Hi, a city police bomb squad wants a wheeled bomb disposal robot from us, and I think we can sell about five a year, each built to order for one squad. An officer drives it over a cable from behind cover and watches by camera, also at night. It goes up to a suspicious package, picks it up, carries it clear and lays it on the floor. It has to hold 5 kg with the arm stretched right out, reach half a metre past its own nose at table height, and take packages up to 80 mm across. If the cable is cut or someone hits stop, it stands where it is and the arm stays up. A dead robot must still be movable by hand.

It works in buildings and outdoors, in rain and at up to 40 °C. Doors give it 800 mm clear. It meets low sills and ramps of up to 10 degrees, but no kerbs or stairs. I want 3 km/h, an hour's work on a charge, and no more than 85 kg, so that three people can lift it into a van. Their chargers are 24 V. Keep the drives to 980 W rated in all. The console and its cable exist: two strands 4.8 mm thick on one 12-pole plug. They also want a 12 V outlet on the arm for a tool of their own.

We're a sheet metal and machine shop. Two people will build it, and there's no money for moulds or dies. Parts and our hours should stay under 12,000 dollars a robot, so buy what the market already makes.

## Design

## What 5 kg at full stretch means

The package weighs 49 N. With 1.14 m from shoulder to grip, that is 56 Nm, and the arm's own weight adds up to 50 Nm, so the shoulder must give about 106 Nm. On a 10 degree ramp a robot of 76 kg with its load is pulled downhill by 81 × 9.81 × sin 10° = 138 N. These two figures size most of the machine.

## Steered wheels instead of skid steering

Skid steering would turn on the spot. At a friction of 0.6 it has to scrub the tyres round with 0.6 × 795 N × 0.59 m / 2 = 141 Nm, and it jerks a package held a metre out. It also needs drive to all four wheels. I steer the front pair and drive the rear pair. The price is a turning circle of about 3 m and front wheels that don't pull.

All four wheels are bought, 300 × 100 mm, with a wheelbase of 590. The rear track of 604 makes the robot 704 mm wide. At full lock the front tyres span about 750, still inside the door.

Steering asks about 16 Nm with the front brakes open (up to 650 N on the front wheels × 0.6 × 40 mm of tyre contact). A 40 Nm worm gearmotor turns the right kingpin through a limiter that slips at 55 Nm, and a tie rod turns the left one.

## Driving, and standing on a ramp

Each rear wheel has a 350 W gearmotor of 14 Nm and 195 rpm. Fourteen teeth against 42 give 14 × 3 × 0.95 = 40 Nm and 65 rpm, or 3.7 km/h. Together the wheels push with 2 × 40 / 0.15 = 530 N.

Bare, the wheel chains would catch fingers, and grit from the tyres. Each runs in a guard of folded 1.5 mm 5052, screwed to the drive plate, which is cut wide enough to close the guard's back. The guard's rim stops 7 mm short of that plate: it clears the heads of the motor's screws, and leaves no room for a finger.

All four brakes are spring-applied, so a cut cable closes them. The front pair gives 12 Nm a wheel, which is 160 N at the ground. Each brake has a latching hand release, so a dead robot can be pushed.

## Tube frame, folded hull

A moulded shell is out without moulds. The hull is flat facets of 1.5 mm 5052 with a 2 mm rear plate, laser cut, folded and welded, and it carries no drive loads. Those go into a welded frame of 25 × 1.5 mm S355 square tube. The two 12 V, 18 Ah batteries hang from it, between the axles.

With the arm square to the side, package and arm tip the robot with about 60 Nm over the tyres. The rest of its weight holds with about 64 kg × 9.81 × 0.29 m = 182 Nm.

## An arm that stays up without power

A linear actuator at the shoulder would lose 43% of its leverage at the ends of a 110 degree swing. Self-locking worm gearmotors with a chain stage keep the same torque throughout and need no brakes. One 40 Nm type serves the shoulder, the elbow and the steering.

- Shoulder: 9 against 27 teeth, 40 × 3 × 0.95 = 114 Nm, for 106 asked.
- Elbow: 9 against 16 teeth, 67 Nm, for about 55.
- Wrist pitch: a 15 Nm type and 10 against 20 teeth, 28 Nm, for about 20.
- Slew: 15 Nm and 10 against 40 teeth, 57 Nm, for 106 × sin 10° = 18 Nm on a ramp. A limiter slips at 75 Nm, or 66 N at the jaws, before a blow harms the worm.

Boom and forearm are box sections of 2.5 mm 5052. The boom's height comes from its gearbox, 64 mm wide in 69 mm of clear height; at the shoulder's peak of 146 Nm the boom's full section sees about 10 MPa. The post is 25 × 3 mm S355 tube, with about 100 MPa through the holes in its front wall at that peak.

## The shoulder chain's pull

The sprocket stands still on the post, and the gearmotor in the boom's tail climbs round it. The chain pulls with 106 Nm / 54.7 mm = 1,940 N, in a plane 56 mm from the right cheek and 12 mm from the left. Held only by the right cheek, the gearbox would carry that pull on a 56 mm overhang. A milled 6061 bracket ties its front face to the left cheek and takes 56/68 of the pull.

## Grip

A 1.8 Nm gearmotor turns an M10 screw, whose bronze nut rocks both jaws by their tails. With 1,400 N on the nut, each pad presses with 700 × 25 / 88 = 199 N. The screw locks itself. It is slow: 12.8 mm of travel at 32 rpm and 1.5 mm pitch takes 16 s.

The roll axis is driven directly with 3.5 Nm. It turns a 5 kg package only if that is gripped within 3.5 / 49 = 71 mm of its balance point.

## Cable, stop loop and electronics

The tether's pull goes through a mesh grip into an eye on the frame, not into its plug. A leaning mast and a swivelling rod keep the cable off the wheels. The stop buttons, the tether and the hand releases are in series with one contactor's coil. Cameras stay on after a stop.

One four-layer controller board is used twice, in the hull and under the deck. It carries a tilt sensor chip, which is read in the hull. The hull is open below, so its electronics sit in a closed tub with a gasketed lid. The arm's leads cross elbow and wrist on their axes, so their length hardly changes there. A 12 V socket hangs under the boom's tail.

## What five a year lets us make

- Plates, cheeks and hull panels are laser cut. Folds are straight, with an inside radius of about one sheet thickness.
- Chain wheels on the rear axles and arm joints are laser cut from C45 and hardened.
- Hubs, axles and bearing seats are turned. One 6061 housing, with two 6004 seats, serves four times: at both rear axles and both kingpins.
- The arm's lugs, hand blocks and jaws are milled from 6061.
- Covers, caps and cases with odd shapes are printed in PA12.
- Motors, brakes, chains, bearings, wheels and cameras are bought.

## Order of building and service

The welded frame takes the axles, knuckles, slew bearing, batteries and electronics first. The turret follows, then the hull is lowered over the post; the deck's hole clears the post's head by 2 mm a side. Boom, forearm and hand are built aside and added outward. The nose comes off forward for the steering and slew drives, and the fuse box lies behind a hatch. The shoulder's chain is set with the tail covers off, a wheel's chain with the wheel, its hub and the guard off.

## Check against the brief

The model doesn't yet have the changes that this list calls for before release: its shoulder guard and tail covers still leave the chain within reach, the chains of slew, elbow and wrist have no guards, and the steering has no hand release.

- **5 kg at full stretch:** met at every pitch joint; the shoulder is closest, 114 Nm for 106, with 146 for short lifts at its bridge's current limit should the arm turn out heavier. Roll has the 71 mm limit above.
- **Half a metre past the nose:** met, 607 mm with the grip at 725 mm height.
- **Laying on the floor:** met to the side, with the grip at 33 mm. Straight ahead and far down the arm would meet the nose camera, so the controller must keep it off.
- **80 mm packages:** met, about 92 mm between the pads' closest edges.
- **800 mm doors:** met, also at full lock.
- **Standing on 10 degrees:** met, 160 N from the front brakes for 138 N. Steering at rest opens them, and with the arm out and the nose downhill, the rear tyres alone hold only about 8 degrees. The officer can forget that, so on more than 5 degrees the controller keeps the front brakes shut at rest, and the robot steers only as it rolls.
- **Going down 10 degrees:** met with the arm square to the side, missed on narrow ramps. With the arm stretched ahead, the rear tyres carry about 160 N and hold 0.6 × 160 = 96 N for 138 N. Square to the side, the arm gives them 106 / 0.59 = 180 N more, and they hold 0.6 × 340 = 204 N. That needs a friction of at least 138 / 340 = 0.41, which has yet to be measured on a wet ramp. With the nose more than 5 degrees down, the controller therefore stops the robot until one of the slew's end switches shows the arm at the side. Between walls, or with a door at the ramp's foot, there is no room for that, and the robot stands stuck, as the controller doesn't let it back up either; how far in the arm must be drawn to go down, or back up, with it ahead has to be worked out.
- **Sills, and grip when climbing:** to be tested, as only the rear wheels pull. The plates behind the wheel chains' guards clear the ground by 69 mm.
- **3 km/h:** met, 3.7.
- **85 kg:** met on paper. The budget is 67.8 kg, but the pieces add up to about 76; to be weighed.
- **24 V and 980 W:** met, 2 × 350 + 3 × 60 + 40 + 30 + 2 × 13 = 976 W.
- **An hour's work:** to be tested; the batteries hold 432 Wh when drawn slowly, but emptied in one hour lead gives only about 60% of that, or 260 W on average. What the work draws has to be worked out.
- **Stop, cut cable, dead robot:** met by brakes, worms and hand releases, except that a dead robot rolls only along the curve at which its front wheels were left, as the steering's worm locks too. Before release, a way to free the steering by hand has to be worked out, and the push against the rear gearboxes measured.
- **Console cable and 12 V outlet:** the cable is met; the outlet is there and gives 0.5 A, or 6 W, but the squad must still be asked what their tool draws.
- **Rain, 40 °C and night driving:** to be tested.
- **Chains out of reach:** met at the wheels, missed at the shoulder, elbow, wrist and slew. A short piece of the shoulder's chain can be touched beside its guard, and more of it from below, through the tail's opening for the post. Before release, the shoulder's guard and the tail's covers must close in until no finger reaches the chain at any boom angle; whether the swinging post and the moving cheeks leave them room has to be worked out. The chains of elbow and wrist lie open round their sprockets and at the windows under their pinions, and the slew's hangs bare under the frame. Before release, each of these must get a guard too; what room the bending joints leave for it has to be worked out.
- **12,000 dollars:** not costed; parts and hours must be added up before release. Bought drives, one gearmotor type used three times, one board used twice and a hull without moulds serve it.

design.py (build123d, millimetres) builds the pieces and their assembly, and ends with product, the parts list, where each made piece names the folder of its shop programs. Its other words: bodies: what moves as one, the first standing still; joins: how the copies of a body hold; joints: a tree, each at 0 in the pose drawn; after: joints that move first; holds_by: the pair that keeps a setting, or hand, or load; stops: copies that meet at the end of a range; loops: pins that close a linkage; couples: gears, screws, belts and cables; rolls: how it runs on the floor; cables: drawn only; order: each copy with the way it comes from, and how far; show: about six seconds of the product at work; comes_out: pulls right out; along: threaded on before the wire is fixed; prop: only held or worked on; carries: the load of its use; yearly: how many are made in a year; spec: the ratings, loads, sizes and flows of such a product; drives: what moves each axis; tools: tool points with their payload. Part 1 of 7:

FILE: design.py
"""Tethered bomb disposal robot: four wheels with steered front axle, a faceted hull, and a five-axis arm with jaws."""

import math
from collections import namedtuple
from functools import cache

from build123d import *


STEERED = -6  # the right front wheel
BOOM_UP, FOREARM_DOWN, HAND_DOWN, ROLLED = 17, 23.5, 25, -6
LOCK, SLEW_RANGE = 32, 93  # the inner front wheel and the slew, each at its stop
SHOULDER_RANGE, ELBOW_RANGE, WRIST_RANGE = (-45, 65), (-112, 8), (-90, 90)  # from the level or the straight arm

# Wheels
SIDES = (1, -1)  # left, right
TYRE_R, TYRE_W, KNOB_H, KNOBS = 150, 100, 7, 26
RIM_R, RIM_W, RIM_DISC = 76, 74, 3  # six-inch rim
WHEEL_PILOT, WHEEL_PCD, HUB_FLANGE, HUB_FLANGE_T, HUB_WINDOW = 54, 76, 96, 13, 15
AXLE_Y, FRONT_TRACK, REAR_TRACK = 295, 560, 604
AXLE_D, AXLE_COLLAR, AXLE_THREAD, AXLE_THREAD_L, AXLE_WASHER_T = 20, 26, 12, 23, 5
HOUSING_D, HOUSING_IN, HOUSING_OUT, HOUSING_FLANGE, HOUSING_FLANGE_T = 52, 52, 34, 80, 10
BOLT_SQUARE = 46  # axle housings and middle gearmotors
FRONT_HUB, FRONT_HUB_D = (-40, 10), 58  # its ends, from the tyre's middle
BRAKE_D, BRAKE_ZS, ROTOR_ZS = 94, (-67, -41), (-47.5, -43.5)  # a front brake lies just inboard of the rim
BRAKE_PLATE_T, BRAKE_PCD, BRAKE_PIN_PCD, BRAKE_PIN, DOWEL_LEAD = 4, 80, 50, (4, 16), 0.63
DOWEL_HOLE = BRAKE_PIN[0] - 0.02  # reamed for a press fit in the hub
STIRRUP_Z, STIRRUP_REACH, STIRRUP_SWING = -57, (105, 22), 12  # a front brake's hand release: its pivot, its knob's place ahead and inboard
REAR_BRAKE_L, REAR_LEVER, REAR_SWING, BRAKE_LEAD = 32, 60, 60, 22  # a rear brake, its hand release, and its lead above the axis
WHEEL_HUB, HUB_BOSS, HUB_NOSE, SEAT_SHOULDER = (-54, 6), 34, 25, 38.4
DRIVE_CHAIN_X, DRIVE_SLOPE = 198, 29
WHEEL_GUARD, WHEEL_GUARD_BACK = ((-189, 26), (16, 82), (75, 37)), ((-228, 16), (16, 84), (77, 38), (97, 13))  # half the outlines of a wheel chain's guard and of the plate behind it, from the axle
WHEEL_GUARD_H, WHEEL_GUARD_GAP, WHEEL_GUARD_BORE, WHEEL_GUARD_SCREWS = 62, 7, 40, (-219, 88)  # the gap passes the heads of the motor's screws
AXLE_TUBE, AXLE_TUBE_WALL, AXLE_TUBE_HALF = 56, 2.5, 130
TAKE_UP, WHEEL_TAKE_UP = 2, 3  # how far a motor moves each way in its slots, to tighten its chain
SPROCKET_T, SPROCKET_PILOT, SPROCKET_PCD = 5, 40, 54
KINGPIN_X, KINGPIN_HEAD, KINGPIN_TOP, STUB_D = 180, 36, 195, 25
KINGPIN_BORE, STUB_BORE, AXLE_BORE, STUB_COLLAR = (16, 95), (14, 68), (12, 66), 28  # kingpins and axles are drilled hollow
LIMITER_D, PILLAR_D, SHORT_KEY = 50, 12, 20
LOCK_R, LOCK_W, LOCK_T, LOCK_TENON = 58, 16, 6, (8, 22)  # the steering's stops
STEER_CAP_H, STEER_CAP_SKIRT, STEER_CAP_SCREW = 44.5, 14, (-35, -7)
STEER_ARM, STEER_ARM_T, ACKERMANN = 72, 6, 17
ROD_END, BALL_W, TIE_ROD_D = 36, 12, 10

# Frame
TUBE, TUBE_WALL, FRAME_HALF, FRAME_TOP = 25, 1.5, 150, 300
RAIL_ENDS = (-340, 470)
CROSS_YS = (-AXLE_Y, -140, 15, 245, 449.5)
KINGPIN_PLATE_T, SLEW_PLATE_T, DRIVE_PLATE_T = 6, 5, 3
STERN_TAB_T, STERN_SCREW_Z = 3, 330
BEARER_YS, BEARER_W, BEARER_SCREWS, BEARER_TAB = (-243, 90), 36, (36, 66), 80
BEARER_FLANGE, WASHER_T = (26, 14), 1.6  # its flanges' height between the rails and at its ends
BEARER_LIFT = 20  # the front one stands clear of the steered tyres
TOW_BOSS, TOW_EYE, GRIP_LEAN = (20, 16), (14, 4, 18), 10  # the eye's ring, wire and height
BATTERY, TERMINAL = (77, 181, 167), (26, 76.5, 6)  # a terminal's place across and along, and its height
BATTERY_GAP, BATTERY_PAD, BATTERY_PLAY, PACKING = 7, 10, 2, (100, 16, 3)  # the foam is squeezed by 30% above the batteries, by a third at their ends
TRAY_BOLT_X, BUFFER_YS, BUFFER, BUFFER_STUD = 60, (290, 420), 20, 18
BATTERY_Y, KEYHOLE, TRAY_EDGES, TRAY_NOTCH = 126, (12.5, 12), (-7, 252), (40, 5)  # a keyhole's eye and length; the tray's ends, and its notch that passes the slew's chain
TERMINAL_FUSE, FUSE_STUDS = (40, 26, 16), ((18, -21), (-2, -21))  # its studs for 80 A and for 10 A
RIVET_HOLE, RIVET_HEAD, RIVET_THREAD = 9, 0.6, (-7.4, -13.9)  # blind rivet nut M6
CRUSH_D, CRUSH_HOLE = 10, 10.2  # a sleeve where a bolt goes through a tube

# Hull; the lines are those of its inside
SKIN, PLATE, TUB_T, LID_T, RUBBER_T = 1.5, 2, 1.2, 1, 2  # the skin is bought as tread plate, and drawn without its pattern
SEAL, SEAL_SET = 3, 2  # foam gaskets, free and squeezed
NOSE_LAP, NOSE_SCREW, BROW_SCREW = (45, 392), (30, 340), (110, 13)  # the laps that the nose is screwed to
SKIRT_CLIP, CORNER_CLIP = (-314, 340), (244, 335)  # the screws of the clips for the lamps' leads: on a side's skirt, and along a corner's
DECK_HALF, DECK_Z, DECK_FRONT = 151, 546, -245
HULL_HALF, HULL_LOW, SKIRT_TOP, SKIRT_FRONT, HULL_REAR = 286, 316, 415, -335, 473
NOSE_Y, NOSE_TOP, CHIN_Y, CHIN_Z, CHIN_WING = -593, 351, -420, 227, 0.66
FENDER_FRONT, FENDER_OUT = 207, 13
HATCH, HATCH_AT, HATCH_SCREWS, HANDLE, HANDLE_BEND, HANDLE_ROOT = (185, 128), (333, 84), (150, 100), (96, 22, 6), 14, 3
COWL_HALF, COWL_YS, COWL_TOP, COWL_FOOT, COWL_T = 95, (24, 205, 455), 622, 22, LID_T
FUSE_BOX, FUSE_EARS, FUSE_CRADLE, FUSE_DEEP = (104, 56, 38), (116, 3), (136, 40, 170), 47.5  # behind the hatch; its screws' distance and its ears' thickness
COWL_SCREW_YS = (70, 250, 430)
DECK_GROMMET, GROMMET_HOLE = (126, -36), 16.4
DECK_HOLE, DECK_OPENING, DAM, DECK_KEY_HOLE = (42, 54), (160, 300), (10, 8), 12  # the hole passes the post's head
LAMP_X, LAMP_Y, LAMP_Z, LAMP_D = 131, -528, 470, 88
LAMP_UP, LAMP_PIVOT, LAMP_LEADS = 170, 20, ((127, 204), (-16, 172))  # its bracket up the glacis, the pivot above it, and the holes for the leads; the right one's is under the camera
CAMERA_Y, CAMERA_Z, CAMERA_D, CAMERA_L = -480, 533, 68, 122
MOUNT_HALF, MOUNT_YS, MOUNT_TOP, MOUNT_GRIP = 29, (-426, -362), 497, 8  # the block under the nose camera, and what its screws pass through
MOUNT_PLATE, MOUNT_UP, MOUNT_SCREW_X = (64, 88, 3), 224, 21
BOOT, BOOT_UP = (116, 76), 345
MAST, MAST_WALL, MAST_X, MAST_ZS, MAST_BOLT_ZS = 25, 1.5, -112, (330, 1180), (352, 520)
GUIDE_ROOT, GUIDE_LEAN, GUIDE_L = (45, 494, 528), 33, 480
SLEEVE_D, SLEEVE_L, GUIDE_D, GUIDE_LAP, GUIDE_BOLTS = 22, 247, 15, 50, (14, 54)
SLEEVE_WALL, GUIDE_WALL, GUIDE_FOOT_T = 3, 1.5, 4
GUIDE_HEAD, TETHER_ROD = (40, 30, 56), (8, 540)
SWIVEL, SWIVEL_COLLAR, SWIVEL_PIN, SWIVEL_STOP = (12, 20), 2, 4, (12.5, -6)  # the guide head's journal and stops
SWIVEL_GROOVE, KNOB_Z, ROD_Z = (9, 6.4), 10, 30
STOP_AT, ISOLATOR_AT, SOCKET_AT, GLAND_AT, TETHER_AT = (170, 440), (245, 365), (-190, 400), (-60, 500), (110, 430)  # on the rear plate

# Slew and post
SLEW_Y, SHOULDER_Z = -62, 800
SLEW_HOUSING_ZS, SLEW_HOUSING_D, SLEW_FLANGE, SLEW_FLANGE_T, SLEW_PCD = (280, 345), 66, 140, 9, 120
SPINDLE_D, SPINDLE_FLANGE, SPINDLE_TOP, TURNTABLE_T, TURNTABLE_SQUARE = 30, 78, 365, 8, 42
SPINDLE_BORE, SLEW_WINDOW = (12, 80), (20, 104)  # the housing's flange and its plate are drilled between the bolts
POST, POST_WALL, POST_HEAD, POST_TOP = 25, 3, (50, 48, 38), 776
HEAD_SQUARE, HEAD_PIN_PCD = 32, 38  # the screws and pins of the sprocket that is fixed to the head
GUARD_HALF, GUARD_FRONT, GUARD_LOWS, GUARD_LEDGE = 20, 64, (-66, -80), (76, -37, -46)  # the stepped block ahead of the post, from the shoulder's axis
GUARD_SCREW_YS, GUARD_GRIP, GUARD_RELIEF = (-31, -58), 8, 62
LIFT_TILT, LIFT_CHAIN_Z, LIFT_SPROCKET_T = 13, -22, 6  # the shoulder's pinion stands so far above the boom's line
JACK_BLOCK, JACK_X, JACK_Z, JACK_PITCH, JACK_L = (12, 26, 22), -47, 16, 12, 20  # the screw that tightens the shoulder's chain
BRACKET_T, BRACKET_RIM, BRACKET_KEY_HOLE = 6, 8, 10  # the flange on the face of the shoulder's gearbox, its rim round the screws, and their key's way through the left cheek
BRACKET_BLOCK, BRACKET_BLOCK_AT, BRACKET_PITCH = (26, 40), (-49, 5), (14, 24)  # its block, from the pinion's axis, and the left cheek's screws in it
POST_SCREW_ZS, POST_WASHER, POST_CLIP_Z = (622, 662), (28, 2), 652
CLEAT_T, CLEAT_PITCH, CLEAT_TILT = 5, 15, 12  # under the upper washer; its two grooves fall toward the rear
CABLE_WAYS = ((-4, -54), (22, -50))  # the grommets ahead of the post, for the loom and for the two motor leads
FOOT, FOOT_ZS, FOOT_RIM, FOOT_SCREW_ZS = 40, (552, 604), (64, 3), (570, 592)
FOOT_NECK, DECK_RING_D = (38, 10), 80
SLEW_SWITCH_R = 27  # the two reeds close with the arm square to the side, 3 degrees short of the stop
SLEW_LIMITER, SLEW_BUSH, SLEW_KEY_L, SLEW_THREAD_L = (58, 40), 40, 32, 29
SLEW_STOP, SLEW_EAR = (36, 12), (16, 8)  # the stop's width at foot and top, and that of the turntable's ears at root and tip
SLEW_PLATE_HALF, SPINDLE_WINDOW, SENSOR_STRAP, SENSOR_WEB_Y = 74, (14, 58), 20, -151
SWITCH_LEAD = 6  # a reed closes this far ahead of its magnet, and stands so far past the range's end

# Links: x runs along the link, y up, z across toward the robot's right
WALL, LINK_HALF = 2.5, 32
BOOM_L, BOOM_HALF, LINK_ROOT = 440, 37, 62
FOREARM_L, FOREARM_HALF = 380, 41
CHEEK_T, CHEEK_ENDS, CHEEK_LOBE = 4, (-186, 156), 63
TAIL_SIDE = ((-25, 64), (-251, 64), (-251, -18), (-25, -86))  # the tail's corners, before they are rounded
TAIL_ROUND, TAIL_TAPER, TAIL_WALL, HUMP_R, HUMP_ROUND = 20, (-190, 12), 2.5, 70, 18  # the left side draws in by so much from here to the rear
TAIL_MOUTH, TAIL_SLOT = ((-54, 33), (-54, -40), (-72, -90)), (-205, 29)  # its front edge, and the end and half width of the opening that the post swings into
TAIL_SCREWS, TAIL_CLIP = (((-78, -26), (-178, 8)), ((-78, -26), (-75, 6), (-178, 8))), (-146, 8)  # right, left
STAY, STAY_SCREW, STAY_EYE, TOOL_SOCKET = (20, 8), (-146, -8), (-110, -106), (19, 86)
CHEEK_SCREWS = ((94, 18), (128, 16), (130, -16))
CHEEK_PINS, CHEEK_PIN = ((76, 20), (144, 21), (144, -22), (114, -22)), (6, 10)  # they take the shoulder's torque into the boom
TAIL_BAR_AT, TAIL_BAR = (-140, -23), 12
BOARD, BOARD_T, BOARD_HOLES, ARM_BOARD_Y = (110, 60), 1.6, (102, 52), 72
POWER_SOCKETS = [(x, -22) for x in (-36, -18, 0, 18, 36)]  # four outputs and the supply
SIGNAL_SOCKETS = [(x, 24) for x in (-33, -11, 11, 33)]  # three ports and the bus
CAMERA_SOCKETS = [(-45, y) for y in (14, 7)]
CASE_H, CASE_WALL, CASE_FLOOR, CASE_SPACER = 31.6, 2, 1.5, 30  # round the arm board; its rim's height above the board's underside
CASE_PORT_Z, CASE_INLETS, CASE_OUTLET, CASE_GRIP = 20, (-27, -9), 16, (36, 4)  # the leads' notches, and the block that grips two of them
ARM_CABLE, ELBOW_LEAD, PINCH = 5.5, 3.5, 0.3  # a cable that is gripped is squeezed by so much
LOOM_D, LOOM_AT, CLIP_T = 10, (-30, 12), 1.2  # the arm's sleeved leads run along its right side
BOOM_CLIP, FOREARM_CLIP, WRIST_CLIP, PALM_CLIP = (200, -13), (85, -13), (82, -18), (162, -24)  # the clips' screws
Seat = namedtuple("Seat", "bearing flange flange_t spigot spigot_t pcd screw holes")
JOINT_SEAT = Seat("6002", 57, 5, 38, 6, 48, 4, 4)
SHOULDER_SEAT = Seat("6004", 74, 6, 48, 7.5, 60, 6, 4)
JOINT_SHAFT, LUG_R, LUG_FACES, LUG_PCD = 15, 25, (-6, 16), 34
SLIDE, SPROCKET_PIN = 0.02, (6, 16)  # a pivot's clearance, and what locates the arm's sprockets
CHAIN_NOTCH, CHAIN_WINDOW = (52, -6), (44, 16)  # in the boom's top over the elbow's chain, and in the forearm's floor under its pinion
LUG_PLAY, DOUBLER = 0.6, (70, 68, 4)  # the play is on the left: the right bearing locates the joint
LUG_SET_Z, SET_FLAT = 10, (10, 1)  # a set screw's place, and its flat's width and depth
ELBOW_JACK_X, ELBOW_JACK_BAR = 363, 16  # the bar of the screw that holds the elbow's gearmotor against its chain
BOOM_OPENING, BOOM_WALL_CLIP = ((245, 352), 20), (200, -18)  # in the boom's floor under its gearbox, and the screw in its left wall
LUG_SCREWS = ((73, 28.5), (97, 28.5), (73, -28.5), (97, -28.5))
CAP_H, CAP_RIM, SWITCH_R, MOTOR_LEAD, LEAD_HOLE = 19, 5.5, 12.5, (102, 12), 8
PIVOT_OUT, PIVOT_NOSE, POT_SET, CAP_KEY_HOLE = 4, (14, 7), -70, 3.6  # a pivot's shoulder outside its link, its nose, and the angle of the set screw in it
POT_BORE, POT_FLAT, POT_TAB = (6.1, 13), 1.5, 7.8
CAP_SLEEVES = {6: (6.6, 9), 4: (4.3, 6.4)}  # bore and outside, by screw
YOKE_AT, YOKE_HALF, YOKE_SCREWS, YOKE_PIVOT = 396, 23, (-10, 10), (52, 62)

# Wrist and hand: x runs from the wrist's axis to the grip
ROLL_DROP, GRIP_X = 75, 320
WRIST_HALF, WRIST_PAD, WRIST_SCREWS, EYE_AT = 22, ((44, 60), (-5, 31)), ((52, 24), (52, 2)), (71, 20)
STRAP_SLOPE, PLUG_LEAN, WRIST_KNOB = 40, 25, (16, 10, 9)  # the knob's diameter and length, and its neck's length
ROLL_FACE, ROLL_SCREWS = 95, ((104, -50), (122, -41))  # the roll housing's rear face, and the straps' screws in its sides
ROLL_HOUSING_L, ROLL_SEATS, ROLL_SET_X, ROLL_KEY_HOLE = 34.5, (108, 122.5), 103.5, 9.5
ROLL_STOP_R, ROLL_STOP_OUT, STOP_PIN = 22, 2.6, 3  # two pins end the roll, and give it its zero
HAND_FLANGE_X, HAND_FLANGE, HAND_PCD = 139, 52, 40
PALM_HALF, PALM_YS, BLOCK_XS, BLOCK_SCREWS = 30, (-45, 29), (180, 210), [(y, s * 25.5) for y in (22, -38) for s in SIDES]
PALM_FLOOR, PALM_POCKET = 4, 21
FORK_HALF, FORK_EAR, FORK_PLAY = 13, 14, 0.2  # the ears that carry the fingers' pins
JAW_BEARING_X, JAW_SET_X, JAW_THREAD, JAW_PITCH, JAW_SCREW_END = 197, 187, 10, 1.5, 255
JAW_X, JAW_Y, JAW_TAIL, JAW_W, JAW_PIN, KNUCKLE_D = 232, 38, 25, 16, 8, 10
JAW_TIP, JAW_KNEE, JAW_NUT = (96, 6), (56, 27), (22, 34, 20)  # a finger's end and its crown, on its outer side
SHOE, SHOE_BACK, PAD_D, PAD_T = (40, 6), 24, 36, 3  # a round shoe with a rubber face on each fingertip
JAW_STROKE = (-6.6, 6.2)  # the nut's travel from shut to 100 open
BUNDLE_R, BUNDLE_ENDS = 31, (-152, 70)

# Bought drive parts
BEARINGS = {"6002": (15, 32, 9, 20.4), "6004": (20, 42, 12, 27), "6201": (12, 32, 10, 18.4), "6804": (20, 32, 7, 23.8)}  # bore, outside, width, inner ring
PRESS = 0.02  # a bearing's seat is this much under the outer ring; inner rings slide on
TAPER, TAPER_SEAL_T = (30, 55, 17, 13), 0.3  # 32006: bore, outside, width, cup
CIRCLIPS = {20: (19, 1.2, 4, 2.6, 2, 4, 3.6), 12: (11.5, 1, 3.3, 1.8, 1.7, 3.4, 3.3)}  # groove, thickness, lug, back, hole, lug's width, gap
PITCH = {3: 0.5, 4: 0.7, 5: 0.8, 6: 1, 8: 1.25, 10: 1.5, 12: 1.75}
CLEAR = {3: 3.4, 4: 4.5, 5: 5.5, 6: 6.6, 8: 9}
COUNTERSINK, SMALL_COUNTERSINK = 13.44, 8.96  # for ISO 10642 M6 and M4
CLINCH = {4: (5.4, 7.9, 2), 5: (6.4, 8.7, 2), 6: (8.7, 11, 4)}  # hole, body, height
Motor = namedtuple("Motor", "width nose tail thick can can_l can_z boss boss_h shaft shaft_l key holes screw deep")


def square(x, y=None):
    """The corners of a rectangle about the origin."""
    return tuple((a * x / 2, b * (y or x) / 2) for a in SIDES for b in SIDES)


WHEEL_MOTOR = Motor(88, 44, 52, 64, 70, 130, -35, 36, 3, 17, 52, 5, square(64), 6, 14)
BIG_MOTOR = Motor(64, 34, 76, 35, 48, 75, -10.5, 24, 1, 16, 22, None, square(BOLT_SQUARE), 6, 14)
SPLINE = (6, 13, 3.5)  # its shaft, to DIN ISO 14: teeth, core and tooth
MID_MOTOR = Motor(60, 30, 50, 34, 44, 70, -11, 20, 0.5, 12, 16, 4, square(BOLT_SQUARE), 6, 14)
SMALL_MOTOR = Motor(40, 18, 40, 33, 31.5, 52, -16.5, 13, 1, 8, 15, 0, ((13, 15), (13, -15), (-35, 15), (-35, -15)), 4, 6)
ROLL_UNIT = SMALL_MOTOR._replace(thick=42, can=0, boss=27.5, boss_h=2.5)  # its motor lies inside the case
Chain = namedtuple("Chain", "pitch roller inner plate height tooth pin width")
CHAIN_06B, CHAIN_08B = Chain(9.525, 6.35, 5.72, 1.3, 8.26, 5.3, 3.28, 13.5), Chain(12.7, 8.51, 7.75, 1.6, 11.8, 7.2, 4.45, 17)
Stage = namedtuple("Stage", "chain small large links")
WHEEL_STAGE, SLEW_STAGE = Stage(CHAIN_06B, 14, 42, 62), Stage(CHAIN_06B, 10, 40, 54)
LIFT_STAGE, ELBOW_STAGE, JOINT_STAGE = Stage(CHAIN_08B, 9, 27, 34), Stage(CHAIN_08B, 9, 16, 32), Stage(CHAIN_06B, 10, 20, 46)
Pitch = namedtuple("Pitch", "motor stage z thick")  # a link's drive, its chain's plane and its sprocket's thickness
PITCHES = ELBOW_DRIVE, WRIST_DRIVE = Pitch(BIG_MOTOR, ELBOW_STAGE, -15.5, LIFT_SPROCKET_T), Pitch(MID_MOTOR, JOINT_STAGE, -17, SPROCKET_T)
# What stands on the electronics tray: size, place, and the distance between its two screws
BRIDGE, BRIDGE_ATS = (52, 60, 36, 36), ((-64, -52), (0, -52), (64, -52))
CONTACTOR, CONTACTOR_AT = (44, 52, 58, 28), (92, 40)
CONVERTER, CONVERTER_AT = (74, 28, 22, 50), (0, 70)
STRIP, STRIP_AT = (24, 84, 16, 12), (134, 0)
RELAY, RELAY_ATS, DIODE, DIODE_AT = (28, 28, 26, 18), ((-112, -50), (-112, 6)), (28, 28, 12, 18), (106, -50)  # the relays of the front and the rear brakes
TRAY, TRAY_BOARD_AT, LID_PILLARS, LID_SKIRT, LID_TILT = (300, 190, 90), (0, 18), ((-104, -24), (104, -24)), 10, 22
ENTRY, ENTRY_RIM, ENTRY_PITCH, ENTRY_Z, ENTRY_X, ENTRY_Y = (100, 36), 4, 16, 58, 62, 20  # the cable entries: two in the front wall, one in each side


# ---- Sizes worked out, and the frames that pieces stand in

def sin(a):
    return math.sin(math.radians(a))


def cos(a):
    return math.cos(math.radians(a))


def frame(origin, z, x):
    return Plane(origin=origin, x_dir=x, z_dir=z).location


def ring(pcd, count, start=45):
    return [(pcd / 2 * cos(start + k * 360 / count), pcd / 2 * sin(start + k * 360 / count)) for k in range(count)]


def pitch_r(chain, teeth):
    return chain.pitch / 2 / sin(180 / teeth)


@cache
def centres(stage):
    """The distance between two sprockets at which their chain closes."""
    step, c = pitch_r(stage.chain, stage.large) - pitch_r(stage.chain, stage.small), stage.links * stage.chain.pitch / 2
    for _ in range(30):
        a = math.asin(step / c)
        c = (stage.links - (stage.small + stage.large) / 2 - (stage.large - stage.small) * a / math.pi) * stage.chain.pitch / 2 / math.cos(a)
    return c


@cache
def chain_pins(stage, gap=0):
    """The chain's pins, and the pinion's turn. The pinion stands at the origin, the wheel on +x with a tooth gap at the angle gap."""
    c, r1, r2 = centres(stage), pitch_r(stage.chain, stage.small), pitch_r(stage.chain, stage.large)
    a = math.degrees(math.asin((r2 - r1) / c))
    run, wrap = c * cos(a) / stage.chain.pitch, stage.large * (0.5 + a / 180)
    lead, pins = ((90 + a - gap) * stage.large / 360 + run) % 1, []
    for s in (lead + k for k in range(stage.links)):
        if s < run:
            pins.append(Vector(-r1 * sin(a), r1 * cos(a)) + Vector(cos(a), sin(a)) * s * stage.chain.pitch)
        elif s < run + wrap:
            pins.append(Vector(c, 0) + Vector(0, r2).rotate(Axis.Z, a - (s - run) * 360 / stage.large))
        elif s < 2 * run + wrap:
            pins.append(Vector(c - r2 * sin(a), -r2 * cos(a)) + Vector(-cos(a), sin(a)) * (s - run - wrap) * stage.chain.pitch)
        else:
            pins.append(Vector(0, -r1).rotate(Axis.Z, -a - (s - 2 * run - wrap) * 360 / stage.small))
    return pins, 90 + a - lead * 360 / stage.small


def left_steer(right):
    """The angle at which the tie rod holds the left wheel."""
    ball = Vector(-KINGPIN_X, 0) + Vector(0, STEER_ARM).rotate(Axis.Z, right - ACKERMANN) - Vector(KINGPIN_X, 0)
    corner = math.acos((STEER_ARM ** 2 + ball.length ** 2 - TIE_ROD_L ** 2) / (2 * STEER_ARM * ball.length))
    return math.degrees(math.atan2(ball.Y, ball.X) - corner) - 90 - ACKERMANN


X, Y, Z, FLIP, HOME = Vector(1, 0, 0), Vector(0, 1, 0), Vector(0, 0, 1), Rot(180, 0, 0), Location()
RAIL_X, RAIL_Z, FRAME_LOW = FRAME_HALF - TUBE / 2, FRAME_TOP - TUBE / 2, FRAME_TOP - TUBE
DRIVE_PLATE_X = FRAME_HALF + DRIVE_PLATE_T
DRIVE_WAY = Vector(0, cos(DRIVE_SLOPE), -sin(DRIVE_SLOPE))
DRIVE_AT = Vector(0, AXLE_Y, TYRE_R) - DRIVE_WAY * centres(WHEEL_STAGE)
REAR_HOUSINGS = [frame((s * DRIVE_PLATE_X, AXLE_Y, TYRE_R), X * s, Y) for s in SIDES]
REAR_AXLES = [frame((s * DRIVE_PLATE_X, AXLE_Y, TYRE_R), X * s, DRIVE_WAY) for s in SIDES]
REAR_REACH = REAR_TRACK / 2 - DRIVE_PLATE_X
REAR_WHEELS = [at * Pos(0, 0, REAR_REACH) for at in REAR_AXLES]
WHEEL_SPROCKET_Z = DRIVE_CHAIN_X - DRIVE_PLATE_X - SPROCKET_T / 2
REAR_KEY_ZS, KEY_L = (HOUSING_OUT + 32, REAR_REACH - 24), 36
WHEEL_MOTORS = [frame(DRIVE_AT + X * s * FRAME_HALF, X * s, -Y) for s in SIDES]
WHEEL_SHAFTS = [frame(DRIVE_AT + X * s * FRAME_HALF, X * s, DRIVE_WAY) * Rot(0, 0, s * chain_pins(WHEEL_STAGE)[1]) for s in SIDES]
TIE_ROD_L = 2 * (KINGPIN_X - STEER_ARM * sin(ACKERMANN))
KING_HOUSINGS = [frame((s * KINGPIN_X, -AXLE_Y, FRAME_LOW - KINGPIN_PLATE_T), -Z, X) for s in SIDES]
KINGPIN_SEAT = FRAME_LOW - KINGPIN_PLATE_T - HOUSING_OUT - TYRE_R
KNUCKLES = [Pos(s * KINGPIN_X, -AXLE_Y, TYRE_R) * Rot(0, 0, a + 90 - 90 * s) for s, a in zip(SIDES, (left_steer(STEERED), STEERED))]
STUB_REACH = FRONT_TRACK / 2 - KINGPIN_X
FRONT_WHEELS = [at * frame((STUB_REACH, 0, 0), X, -Z) for at in KNUCKLES]
WHEELS = REAR_WHEELS + FRONT_WHEELS
STEER_ARMS = [at * Pos(0, 0, -KINGPIN_HEAD / 2) * Rot(0, 0, s * (90 + ACKERMANN)) for s, at in zip(SIDES, KNUCKLES)]
BALLS = [at * Pos(STEER_ARM, 0, WASHER_T + BALL_W / 2) for at in STEER_ARMS]
ROD_ENDS = [frame(a.position, Z, b.position - a.position) for a, b in (BALLS, BALLS[::-1])]
STEER_RANGE = [round(a - STEERED, 2) for a in (-LOCK, -left_steer(-LOCK))]
LOCK_LUGS = [at * Pos(0, 0, KINGPIN_SEAT - 2 - LOCK_T) * Rot(0, 0, s * (180 - LOCK)) for s, at in zip(SIDES, KNUCKLES)]
KINGPIN_CLIP = KINGPIN_SEAT + HOUSING_IN + HOUSING_OUT
LIMITER_LOW, STEER_FACE = KINGPIN_CLIP + CIRCLIPS[20][1], TYRE_R + KINGPIN_TOP + 1 + BIG_MOTOR.shaft_l
STEER_CAP = Pos(KINGPIN_X, -AXLE_Y, TYRE_R + KINGPIN_CLIP)
BRAKE_PLATES = [at * Pos(0, 0, BRAKE_ZS[0] - BRAKE_PLATE_T) for at in FRONT_WHEELS]
FRONT_RELEASES = [at * Pos(0, 0, STIRRUP_Z) * Rot(0, 0, 90 - 90 * s) for s, at in zip(SIDES, FRONT_WHEELS)]
REAR_BRAKES = [at * frame((-WHEEL_MOTOR.tail - WHEEL_MOTOR.can_l, 0, WHEEL_MOTOR.can_z), -X, Y) for at in WHEEL_MOTORS]
REAR_RELEASES = [frame(at.position + Y * REAR_BRAKE_L, Y, -Z) for at in REAR_BRAKES]
STEER_MOTOR = frame((-KINGPIN_X, -AXLE_Y, STEER_FACE), -Z, -Y)
BATTERY_Z = FRAME_TOP - BATTERY_GAP - BATTERY[2]
TERMINALS = [(s * TERMINAL[0], TERMINAL[1], BATTERY[2] + TERMINAL[2]) for s in SIDES]
BATTERY_PLUS = Pos(-BATTERY[0] / 2, BATTERY_Y, BATTERY_Z) * Pos(*TERMINALS[1])
BEARERS = [Pos(0, y, FRAME_TOP + lift) for y, lift in zip(BEARER_YS, (BEARER_LIFT, 0))]
HULL_SCREWS = [(at.position.Y, at.position.Z + z) for at in BEARERS for z in BEARER_SCREWS]
TRAY_YS = [BATTERY_Y - s * (BATTERY[1] / 2 + BATTERY_PLAY) for s in SIDES]
TRAY_SEATS = [Pos(s * TRAY_BOLT_X, y, FRAME_LOW - RIVET_HEAD) * FLIP for y in CROSS_YS[2:4] for s in SIDES]
TRAY_LOCK, SENSOR_SEAT = (Pos(0, y, FRAME_LOW - RIVET_HEAD) * FLIP for y in (CROSS_YS[2], CROSS_YS[1]))
BUFFERS = [Pos(s * RAIL_X, y, FRAME_TOP + RIVET_HEAD) for s in SIDES for y in BUFFER_YS]
SHELF = Pos(0, sum(BUFFER_YS) / 2, FRAME_TOP + RIVET_HEAD + BUFFER + TUB_T)
SHELF_UNITS = [*[(BRIDGE, at) for at in BRIDGE_ATS], (CONTACTOR, CONTACTOR_AT), (CONVERTER, CONVERTER_AT), (STRIP, STRIP_AT), *[(RELAY, at) for at in RELAY_ATS], (DIODE, DIODE_AT)]
ENTRIES = [SHELF * frame((x, y, ENTRY_Z), out, Z.cross(out)) for x, y, out in (*[(s * ENTRY_X, -TRAY[1] / 2 - TUB_T, -Y) for s in SIDES], *[(s * (TRAY[0] / 2 + TUB_T), ENTRY_Y, X * s) for s in SIDES])]
LID = SHELF * Pos(0, 0, TRAY[2] + SEAL_SET)
SHELF_SCREWS = [(x + s * unit[3] / 2, y) for unit, (x, y) in SHELF_UNITS for s in SIDES]

SLEW = Pos(0, SLEW_Y, 0)
SLEW_PLATE_TOP, CONE_OUT = FRAME_TOP + SLEW_PLATE_T, TAPER[2] - TAPER[3] + TAPER_SEAL_T
SLEW_SWITCHES = [(s * SLEW_SWITCH_R, SLEW_Y + SWITCH_LEAD) for s in SIDES]
MID_CHAIN = LINK_HALF - WALL - MID_MOTOR.thick - WRIST_DRIVE.z  # a middle gearmotor's face to its chain
SLEW_MOTOR = frame((0, SLEW_Y - centres(SLEW_STAGE), FRAME_TOP - MID_MOTOR.thick), -Z, X)
SLEW_CHAIN = frame(SLEW_MOTOR.position - Z * MID_CHAIN, -Z, Y)
SLEW_SHAFT = frame(SLEW_MOTOR.position, -Z, Y) * Rot(0, 0, chain_pins(SLEW_STAGE)[1])
SLEW_WHEEL = SLEW_CHAIN * Pos(centres(SLEW_STAGE), 0, 0)
SLEW_LIMITER_TOP = SLEW_HOUSING_ZS[0] - CONE_OUT
SLEW_LIMITER_LOW = SLEW_LIMITER_TOP - SLEW_LIMITER[1]
SLEW_KEY_Z, SPINDLE_END = SLEW_LIMITER_TOP - SLEW_LIMITER[1] / 2 + 1, SLEW_LIMITER_LOW + 1 - SLEW_THREAD_L
SLEW_POT = SLEW * Pos(0, 0, SPINDLE_END - 9) * Rot(0, 180, 0)
SLEW_POT_SET_Z = SPINDLE_END + 5
POST_FOOT = SPINDLE_TOP + TURNTABLE_T
FEET = [SLEW * Rot(0, 0, a) for a in (0, 180)]
POST_SEATS = [SLEW * frame((POST / 2, 0, z), X, (0, cos(CLEAT_TILT), -sin(CLEAT_TILT))) for z in POST_SCREW_ZS]

SHOULDER = frame((0, SLEW_Y, SHOULDER_Z), -X, -Y)
BOOM = SHOULDER * Rot(0, 0, BOOM_UP)
LIFT_AT, LIFT_GAP = (-centres(LIFT_STAGE) * cos(LIFT_TILT), centres(LIFT_STAGE) * sin(LIFT_TILT)), LIFT_TILT - BOOM_UP
LIFT, LIFT_DOUBLER = BOOM * Pos(*LIFT_AT, LINK_HALF - BIG_MOTOR.thick) * FLIP, BOOM * Pos(*LIFT_AT, LINK_HALF + CHEEK_T)
LIFT_CHAIN = BOOM * Pos(*LIFT_AT, LIFT_CHAIN_Z) * Rot(0, 0, -LIFT_TILT)
LIFT_SHAFT, LIFT_REACH = LIFT * Rot(0, 0, LIFT_TILT - chain_pins(LIFT_STAGE, LIFT_GAP)[1]), LINK_HALF - BIG_MOTOR.thick - LIFT_CHAIN_Z
LIFT_HUB, LIFT_WHEEL = LIFT_REACH - BIG_MOTOR.boss_h - 1, SHOULDER * Pos(0, 0, LIFT_CHAIN_Z - LIFT_SPROCKET_T / 2)
JACK, JACK_SCREWS = BOOM * Pos(JACK_X, LIFT_AT[1], LINK_HALF), [(JACK_X, LIFT_AT[1] + s * JACK_PITCH / 2) for s in SIDES]
BRACKET_H, BRACKET_TAPS = 2 * LINK_HALF - BIG_MOTOR.thick, [(BRACKET_BLOCK_AT[0] + x, BRACKET_BLOCK_AT[1] + y) for x, y in square(*BRACKET_PITCH)]
BRACKET_SCREWS = [(x, y) for x, y in BIG_MOTOR.holes if x < 0 or y > 0]  # the chain's upper strand runs over the fourth hole
TAIL_HALF = LINK_HALF + CHEEK_T + TAIL_WALL
TOOL_SEAT = BOOM * frame((STAY_EYE[0] + STAY[1] / 2, STAY_EYE[1], -TAIL_HALF - STAY[1] / 2), X, Y)
ELBOW_BENT, WRIST_BENT = -BOOM_UP - FOREARM_DOWN, FOREARM_DOWN - HAND_DOWN
ELBOW = BOOM * Pos(BOOM_L, 0, 0)
FOREARM = ELBOW * Rot(0, 0, ELBOW_BENT)
CUFF = FOREARM * Pos(FOREARM_L, 0, 0)
WRIST = CUFF * Rot(0, 0, WRIST_BENT)
ROLL = WRIST * Pos(0, -ROLL_DROP, 0)
HAND = ROLL * Rot(ROLLED, 0, 0)
INSIDE = LINK_HALF - WALL
FORKS, LUGS = (ELBOW, CUFF), (FOREARM, WRIST)
JOINT_CHAINS = [at * Pos(-centres(p.stage), 0, p.z) for at, p in zip(FORKS, PITCHES)]
JOINT_MOTORS = [at * Pos(0, 0, INSIDE - p.motor.thick - p.z) * FLIP for at, p in zip(JOINT_CHAINS, PITCHES)]
DOUBLERS = [at * Pos(0, 0, LINK_HALF - p.z) for at, p in zip(JOINT_CHAINS, PITCHES)]
JOINT_SHAFTS = [at * Rot(0, 0, -chain_pins(p.stage, gap)[1]) for at, p, gap in zip(JOINT_MOTORS, PITCHES, (ELBOW_BENT, WRIST_BENT))]
ELBOW_PINION = JOINT_SHAFTS[0] * Pos(0, 0, INSIDE - BIG_MOTOR.thick - ELBOW_DRIVE.z) * FLIP
ELBOW_JACK = BOOM * Pos(ELBOW_JACK_X, 0, 0)
LUG_SPROCKETS = [at * Pos(0, 0, p.z - p.thick / 2) for at, p in zip(LUGS, PITCHES)]
BOTH = (HOME, FLIP)  # right, left
JOINT_SEATS = [at * side * Pos(0, 0, INSIDE) for at in FORKS for side in BOTH]
SHOULDER_SEATS = [BOOM * side * Pos(0, 0, LINK_HALF) for side in BOTH]
CAPS = [BOOM * Pos(0, 0, LINK_HALF + CHEEK_T), *[at * Pos(0, 0, LINK_HALF) for at in FORKS]]
CAP_ARMS = [at * Pos(0, 0, z + PIVOT_OUT) for at, z in ((SHOULDER, LINK_HALF + CHEEK_T), (FOREARM, LINK_HALF), (WRIST, LINK_HALF))]
POTS = [*[at * Pos(0, 0, CAP_H) * Rot(0, 0, 180) for at in CAPS], STEER_CAP * Pos(0, 0, STEER_CAP_H), SLEW_POT]
POT_SHAFTS = [*[at * Pos(0, 0, CAP_H - PIVOT_OUT) * Rot(0, 0, POT_SET - 90) for at in CAP_ARMS], KNUCKLES[0] * Pos(0, 0, KINGPIN_CLIP + STEER_CAP_H), SLEW_POT]
SWITCH_ANGLES = [[a + s * math.degrees(SWITCH_LEAD / SWITCH_R) for a, s in zip(sorted(ends), (-1, 1))] for ends in ([-a for a in SHOULDER_RANGE], ELBOW_RANGE, WRIST_RANGE)]
ALONG = frame((0, 0, 0), X, Y)  # turns a round piece's z along a link
ROLL_MOTOR = ROLL * frame((ROLL_FACE, 0, 0), X, -Y)
JAW_MOTOR = HAND * frame((BLOCK_XS[0], 0, 0), X, Y)
JAWS = [HAND * side * Pos(JAW_X, JAW_Y, 0) for side in BOTH]
ROLL_RANGE = [round(s * (180 - 2 * math.degrees(math.asin(STOP_PIN / 2 / ROLL_STOP_R))) - ROLLED, 2) for s in (-1, 1)]
JAW_STOP_X = JAW_X + JAW_STROKE[1] + (JAW_NUT[0] + STOP_PIN) / 2
SHOE_SEAT = BUNDLE_R * (cos(30) + (1 - cos(30)) / 2.95) + PAD_T + SHOE[1] - JAW_Y  # each pad lies on two sticks
SHOES = [at * frame((GRIP_X - JAW_X, SHOE_SEAT, 0), -Y, X) for at in JAWS]
# Each clip stands on its screw, with its cable on -x, running along y
LOOM_CLIPS = [LIFT_DOUBLER * frame((0, BOOM_CLIP[1], DOUBLER[2]), Z, -Y), BOOM * frame((*BOOM_CLIP, LINK_HALF), Z, -Y), DOUBLERS[0] * frame((0, BOOM_CLIP[1], DOUBLER[2]), Z, -Y),
              FOREARM * frame((*FOREARM_CLIP, LINK_HALF), Z, -Y), DOUBLERS[1] * frame((0, BOOM_CLIP[1], DOUBLER[2]), Z, -Y),
              WRIST * Pos(*WRIST_CLIP, WRIST_HALF + WALL) * Rot(0, 0, 90 - STRAP_SLOPE), WRIST * frame((*WRIST_CLIP, -WRIST_HALF - WALL), -Z, (-cos(PLUG_LEAN), sin(PLUG_LEAN), 0))]
LOOP_CLIPS = [SLEW * frame((-POST / 2, 0, POST_CLIP_Z), -X, -Z), BOOM * frame((*TAIL_CLIP, TAIL_HALF), Z, -Y)]  # the loom hangs between them
LEAD_CLIP = HAND * frame((*PALM_CLIP, -PALM_HALF), -Z, Y)
HAND_PLUG = LOOM_CLIPS[6] * frame((-LOOM_D / 2 - 8, 0, LOOM_D / 2 + CLIP_T), -Y, X)
YOKES = [BOOM * frame((YOKE_AT, BOOM_HALF, 0), Y, X), frame((MAST_X, HULL_REAR + PLATE, MAST_ZS[1] - 30), -Y, Z)]
BOARDS = [SHELF * Pos(*TRAY_BOARD_AT, 10 - TUB_T), Pos(0, ARM_BOARD_Y, DECK_Z + SKIN - 10) * FLIP]

NOSE = Vector(DECK_HALF, NOSE_Y, NOSE_TOP)
BROW = Vector(DECK_HALF, DECK_FRONT, DECK_Z)
HIP = Vector(HULL_HALF, SKIRT_FRONT, SKIRT_TOP)
GLACIS_IN = Plane(origin=(0, NOSE_Y, NOSE_TOP), x_dir=X, z_dir=X.cross(BROW - NOSE))
SLOPE_IN = Plane(origin=(DECK_HALF, 0, DECK_Z), x_dir=-Y, z_dir=(HIP - BROW).cross(Y))
GLACIS, SLOPE = GLACIS_IN.offset(SKIN), SLOPE_IN.offset(SKIN)
HATCH_SEAT = SLOPE.location * Pos(-HATCH_AT[0], HATCH_AT[1], 0)
HATCH_PLACE = HATCH_SEAT * Pos(0, 0, SEAL_SET)
FUSE_SEAT, FUSE_SCREWS = HATCH_SEAT * Pos(0, 0, -FUSE_DEEP), [(s * FUSE_EARS[0] / 2, 0) for s in SIDES]
AHEAD = Vector(NOSE.X - HIP.X, NOSE.Y - HIP.Y).normalized()  # along the left corner's skirt
BROW_SCREWS = [(s * BROW_SCREW[0], (BROW - NOSE).length - BROW_SCREW[1]) for s in SIDES]
SKIRT_SCREW = Vector(HIP.X, HIP.Y, NOSE_SCREW[1]) + AHEAD * NOSE_SCREW[0]
CORNER_SCREW = Vector(HIP.X, HIP.Y, CORNER_CLIP[1]) + AHEAD * CORNER_CLIP[0]
WALL_CLIPS = [*[frame((s * HULL_HALF, *SKIRT_CLIP), -X * s, -Z) for s in SIDES], *[frame((s * CORNER_SCREW.X, CORNER_SCREW.Y, CORNER_SCREW.Z), (s * AHEAD.Y, -AHEAD.X, 0), -Z) for s in SIDES],
              BOOM * frame((*BOOM_WALL_CLIP, -INSIDE), Z, Y)]
NOSE_SEATS = [*[GLACIS_IN.location * Pos(*p) for p in BROW_SCREWS], *[frame((s * SKIRT_SCREW.X, SKIRT_SCREW.Y, SKIRT_SCREW.Z), (-s * AHEAD.Y, AHEAD.X, 0), Z) for s in SIDES]]
STERN = frame((0, HULL_REAR + PLATE, 0), Y, X)
LAMP_FEET = [GLACIS.location * Pos(s * LAMP_X, LAMP_UP, 0) * Rot(0, 0, 90 - 90 * s) for s in SIDES]
LAMP_EAR, LAMP_SCREW = -8, -24  # from the lamp's middle to its bracket's ear and foot screw
MOUNT_SCREWS = [(s * MOUNT_SCREW_X, MOUNT_UP) for s in SIDES]
MOUNT_NUTS = [GLACIS.location * Pos(*p, MOUNT_PLATE[2] + 6) for p in MOUNT_SCREWS]
CAMERA_SCREW_YS = (MOUNT_YS[0] + 14, MOUNT_YS[1] - 24)
COWL_SCREWS = [(s * (COWL_HALF + 14), y) for s in SIDES for y in COWL_SCREW_YS]
DECK_GROMMETS = [DECK_GROMMET, *[(x, SLEW_Y + y) for x, y in CABLE_WAYS]]
DECK_OPENING_AT = (0, COWL_YS[2] - 30 - DECK_OPENING[1] / 2)
GUIDE = frame(GUIDE_ROOT, (0, sin(GUIDE_LEAN), cos(GUIDE_LEAN)), X)
GUIDE_FOOT_X = GUIDE_ROOT[0] + SLEEVE_D / 2
GUIDE_SCREWS = [(GUIDE_FOOT_X + 24, z) for z in (488, 530)]
STERN_SCREWS = [(s * RAIL_X, STERN_SCREW_Z) for s in SIDES]
GUIDE_TOP = GUIDE * Pos(0, 0, GUIDE_L - GUIDE_HEAD[2] / 2)
ROD = GUIDE_TOP * frame((0, -GUIDE_HEAD[1] / 2, ROD_Z), Y, X)
GUIDE_TUBE_END = GUIDE_L - GUIDE_HEAD[2] / 2 - SWIVEL_COLLAR
SWIVEL_RANGE = round(math.degrees(math.atan2(*SWIVEL_STOP) - math.asin(STOP_PIN / math.hypot(*SWIVEL_STOP))), 2)
TETHER_SOCKET, TETHER_SCREW = frame((TETHER_AT[0], HULL_REAR + PLATE + 11, TETHER_AT[1]), -Z, X), (TETHER_AT[0] + 18, TETHER_AT[1] + 25)
TOW = frame((GUIDE_ROOT[0], CROSS_YS[4] + TUBE / 2 + TOW_BOSS[1], RAIL_Z), Y, X)
CABLE_GRIP = frame(TOW.position + Y * (TOW_EYE[2] + TOW_EYE[0]), (0, sin(GRIP_LEAN), cos(GRIP_LEAN)), (0, cos(GRIP_LEAN), -sin(GRIP_LEAN))) * Pos(0, 0, 5.7)

def astern(x, z):
    """A place on the outside of the rear plate."""
    return STERN * Pos(x, -z, 0)


HOUSING_SEATS = (-HOUSING_IN, HOUSING_OUT - BEARINGS["6004"][2])
HUB_ENDS = (WHEEL_HUB[1], WHEEL_HUB[1], FRONT_HUB[1], FRONT_HUB[1])
TAPERS = [SLEW * Pos(0, 0, SLEW_HOUSING_ZS[1] - TAPER[3]), SLEW * Pos(0, 0, SLEW_HOUSING_ZS[0] + TAPER[3]) * FLIP]
YOKE_CAMERAS = [at * frame((YOKE_PIVOT[0], 0, YOKE_PIVOT[1]), (cos(a), 0, sin(a)), Y) for at, a in zip(YOKES, (-25, 105))]
CAMERA = frame((0, CAMERA_Y, CAMERA_Z), -Y, X)
LAMPS = [frame((s * LAMP_X, LAMP_Y, LAMP_Z), -Y, X) for s in SIDES]
LAMP_EYE = (LAMPS[0].inverse() * LAMP_FEET[0] * Pos(0, 0, LAMP_PIVOT)).position
MAST_PLACE = Pos(MAST_X, HULL_REAR + PLATE + MAST / 2, 0)
MAST_TIE_ZS, ROD_TIES = (655, 823, 982), (70, 160, 425)

# ---- Ways of building that many pieces share

LOW, HIGH = (Align.CENTER, Align.CENTER, Align.MIN), (Align.CENTER, Align.CENTER, Align.MAX)
CUT = Mode.SUBTRACT


def section(points, edge=0.5):
    """Half the section of a round piece through (radius, z), with its outer corners chamfered."""
    corners = [Vector(*p) for p in points]
    area = sum(a.cross(b).Z for a, b in zip(corners, corners[1:] + corners[:1]))
    outline = []
    for a, b, c in zip(corners[-1:] + corners, corners, corners[1:] + corners[:1]):
        u, v = (a - b).normalized(), (c - b).normalized()
        if edge and b.X > 0 and abs(u.dot(v)) < 0.01 and v.cross(u).Z * area > 0 and min((a - b).length, (c - b).length) > 2.4 * edge:
            outline += [b + u * edge, b + v * edge]
        else:
            outline.append(b)
    with BuildSketch(Plane.XZ) as half:
        Polygon(*[(p.X, p.Y) for p in outline], align=None)
    return half.sketch


def turned(points, edge=0.5):
    with BuildPart() as piece:
        revolve(section(points, edge), Axis.Z)
    return piece.part


def sleeve(bore, outside, length, edge=0.4):
    return turned([(bore / 2, 0), (outside / 2, 0), (outside / 2, length), (bore / 2, length)], edge)


def stud(d, shoulder, length):
    """The section of a threaded end, from a shoulder to the axis; a negative length runs down."""
    lead = 0.7 * PITCH[d]
    return [(d / 2, shoulder), (d / 2, shoulder + length - math.copysign(lead, length)), (d / 2 - lead, shoulder + length), (0, shoulder + length)]


@cache
def tapped(d, depth):
    """A blind tapped hole from z = 0 down, with the tapping drill's run-out."""
    core, end = round(d - PITCH[d], 1) / 2, -depth - 3 * PITCH[d]
    return turned([(0, 0), (d / 2, 0), (d / 2, -depth), (core, -depth), (core, end), (0, end - 0.6 * core)], 0)


@cache
def drilled(d, depth, lead=0.5):
    """A blind hole from z = 0 down, with a lead-in, ending in the drill's point."""
    return turned([(0, 0), (d / 2 + lead, 0), (d / 2, -lead), (d / 2, -depth), (0, -depth - 0.3 * d)], 0)


@cache
def reamed(d, depth):
    """A blind reamed hole from z = 0 down; the drill goes 0.5 deeper."""
    core, end = round(d - 0.3, 1) / 2, -depth - 0.5
    return turned([(0, 0), (d / 2, 0), (d / 2, -depth), (core, -depth), (core, end), (0, end - 0.6 * core)], 0)


def holes(d, points):
    """Round holes in the sketch being drawn."""
    with Locations(*points):
        Circle(d / 2, mode=CUT)


def slots(d, points, play, angle=0):
    """Slots in the sketch being drawn, in which a screw or boss moves by play each way."""
    with Locations(*points):
        SlotCenterToCenter(2 * play, d, rotation=angle, mode=CUT)


def bores(d, places, depth=400):
    """Holes in the piece being built, from each place down its z."""
    with Locations(*places):
        Cylinder(d / 2, depth, align=HIGH, mode=CUT)


def bolt_holes(d, places):
    """Through a tube, with room in the near wall for the crush sleeve."""
    bores(CLEAR[d], places)
    bores(CRUSH_HOLE, places, TUBE / 2)


def seat_for(bearing):
    """The diameter and depth of a ball bearing's seat."""
    return BEARINGS[bearing][1] - PRESS, BEARINGS[bearing][2]


def sink(room, places):
    with Locations(*places):
        add(room, mode=CUT)


def outline(points, radius=0):
    """A flat outline with rounded corners; a third number gives a corner its own radius."""
    with BuildSketch() as flat:
        Polygon(*[p[:2] for p in points], align=None)
        for p in points:
            if r := (p[2] if len(p) > 2 else radius):
                fillet(flat.vertices().sort_by_distance((*p[:2], 0))[0], r)
    return flat.sketch


def facet(plane, *corners):
    """The outline through points in space, as drawn on their plane."""
    return outline([tuple(plane.to_local_coords(Vector(p)))[:2] for p in corners])


def plane_of(a, b, c):
    return Plane(origin=a, x_dir=b - a, z_dir=(b - a).cross(c - a))


def span_on(face, point, direction):
    """How far the face's edges reach along a line, or None."""
    ends = [[Vector(v) - point for v in e.vertices()] for e in face.outer_wire().edges().filter_by(GeomType.LINE)]
    along = [p.dot(direction) for pair in ends if all(p.cross(direction).length < 1e-4 for p in pair) for p in pair]
    return (min(along), max(along)) if along else None


def folded(panels, thick, radius=None):
    """Sheet metal from the sketches of its flat panels, each drawn out to the sharp corners and thickened along its plane's z.
    A panel is bent from the first earlier one that it shares an edge with. radius: the inside of the bends, one or a list."""
    planes, faces, bends = [p.workplanes[0] for p in panels], [p.sketch.face() for p in panels], []
    for i in range(1, len(faces)):
        lines = [(j, e @ 0, e % 0) for j in range(i) if planes[j].z_dir.cross(planes[i].z_dir).length > 0.01 for e in faces[i].outer_wire().edges().filter_by(GeomType.LINE)]
        j, point, direction = next(line for line in lines if span_on(faces[line[0]], *line[1:]))
        across = [planes[k].z_dir.cross(direction) for k in (j, i)]
        into = [w if w.dot(faces[k].center() - point) > 0 else -w for w, k in zip(across, (j, i))]
        angle, outside = 180 - into[0].get_angle(into[1]), planes[j].z_dir.dot(into[1]) < 0
        r = (radius[i - 1] if isinstance(radius, list) else radius or thick) + (0 if outside else thick)
        bends.append((j, i, point, direction, into, angle, -r if outside else r, r * math.tan(math.radians(angle / 2))))
    for j, i, point, direction, into, _, _, back in bends:
        for k, w in zip((j, i), into):
            faces[k] = (faces[k] - Face(Wire.make_polygon([point + direction * a + w * b for a, b in ((-2000, -1), (2000, -1), (2000, back), (-2000, back))]))).face()
    solids = [Solid.extrude(face, plane.z_dir * thick) for face, plane in zip(faces, planes)]
    for j, i, point, direction, into, angle, centre, back in bends:
        spans = [span_on(faces[k], point + w * back, direction) for k, w in zip((j, i), into)]
        a, b = (point + into[0] * back + direction * s for s in (max(spans[0][0], spans[1][0]), min(spans[0][1], spans[1][1])))
        up = planes[j].z_dir
        solids.append(Solid.revolve(Face(Wire.make_polygon([a, b, b + up * thick, a + up * thick])), angle, Axis(a + up * centre, into[1].cross(into[0]))))
    with BuildPart() as sheet:
        add(solids)
    return sheet.part


def mirrored(piece, about=Plane.YZ):
    with BuildPart() as other:
        add(piece)
        mirror(about=about, mode=Mode.REPLACE)
    return other.part


def box_section(side, wall):
    with BuildSketch() as tube:
        RectangleRounded(side, side, wall + 1)
        RectangleRounded(side - 2 * wall, side - 2 * wall, 1, mode=CUT)
    return tube.sketch


def teeth(chain, count):
    """A sprocket's outline to ISO 606, with a tooth gap on +x."""
    seat, flank, p = 0.505 * chain.roller + 0.05, 0.12 * chain.roller * (count + 2), pitch_r(chain, count)
    t, top = 70 - 45 / count, p + 0.3 * chain.roller
    end, centre = Vector(p - seat * cos(t), seat * sin(t)), Vector(p - (seat + flank) * cos(t), (seat + flank) * sin(t))
    turn = math.atan2(centre.Y, centre.X) - math.acos((centre.length ** 2 + top ** 2 - flank ** 2) / (2 * centre.length * top))
    tip = Vector(top * math.cos(turn), top * math.sin(turn))
    on, below = centre + ((end + tip) / 2 - centre).normalized() * flank, lambda v: Vector(v.X, -v.Y)
    arcs = [(below(tip), below(on), below(end)), (below(end), Vector(p - seat, 0), end), (end, on, tip),
            (tip, Vector(top, 0).rotate(Axis.Z, 180 / count), below(tip).rotate(Axis.Z, 360 / count))]
    return Face(Wire([Edge.make_three_point_arc(*[v.rotate(Axis.Z, k * 360 / count) for v in arc]) for k in range(count) for arc in arcs]))


def splines(more=0):
    """The big gearmotor's shaft, with a groove on +x; more: the hub's clearance."""
    count, core, tooth = SPLINE
    with BuildSketch() as shaft:
        with PolarLocations(BIG_MOTOR.shaft / 2, count, 180 / count):
            Rectangle(core, tooth + more)
        Circle((core + more) / 2)
        Circle((BIG_MOTOR.shaft + more) / 2, mode=Mode.INTERSECT)
    return shaft.sketch


def keyed_bore(d, key):
    """A bore with its DIN 6885 keyway on +x."""
    with BuildSketch() as bore:
        Circle(d / 2)
        Rectangle(d / 2 + 0.46 * key, key, align=(Align.MIN, Align.CENTER))
    return bore.sketch


def flatted(d, flat):
    """A bore with a flat on +y."""
    with BuildSketch() as bore:
        Circle(d / 2)
        with Locations((0, d - flat)):
            Rectangle(d, d, mode=CUT)
    return bore.sketch
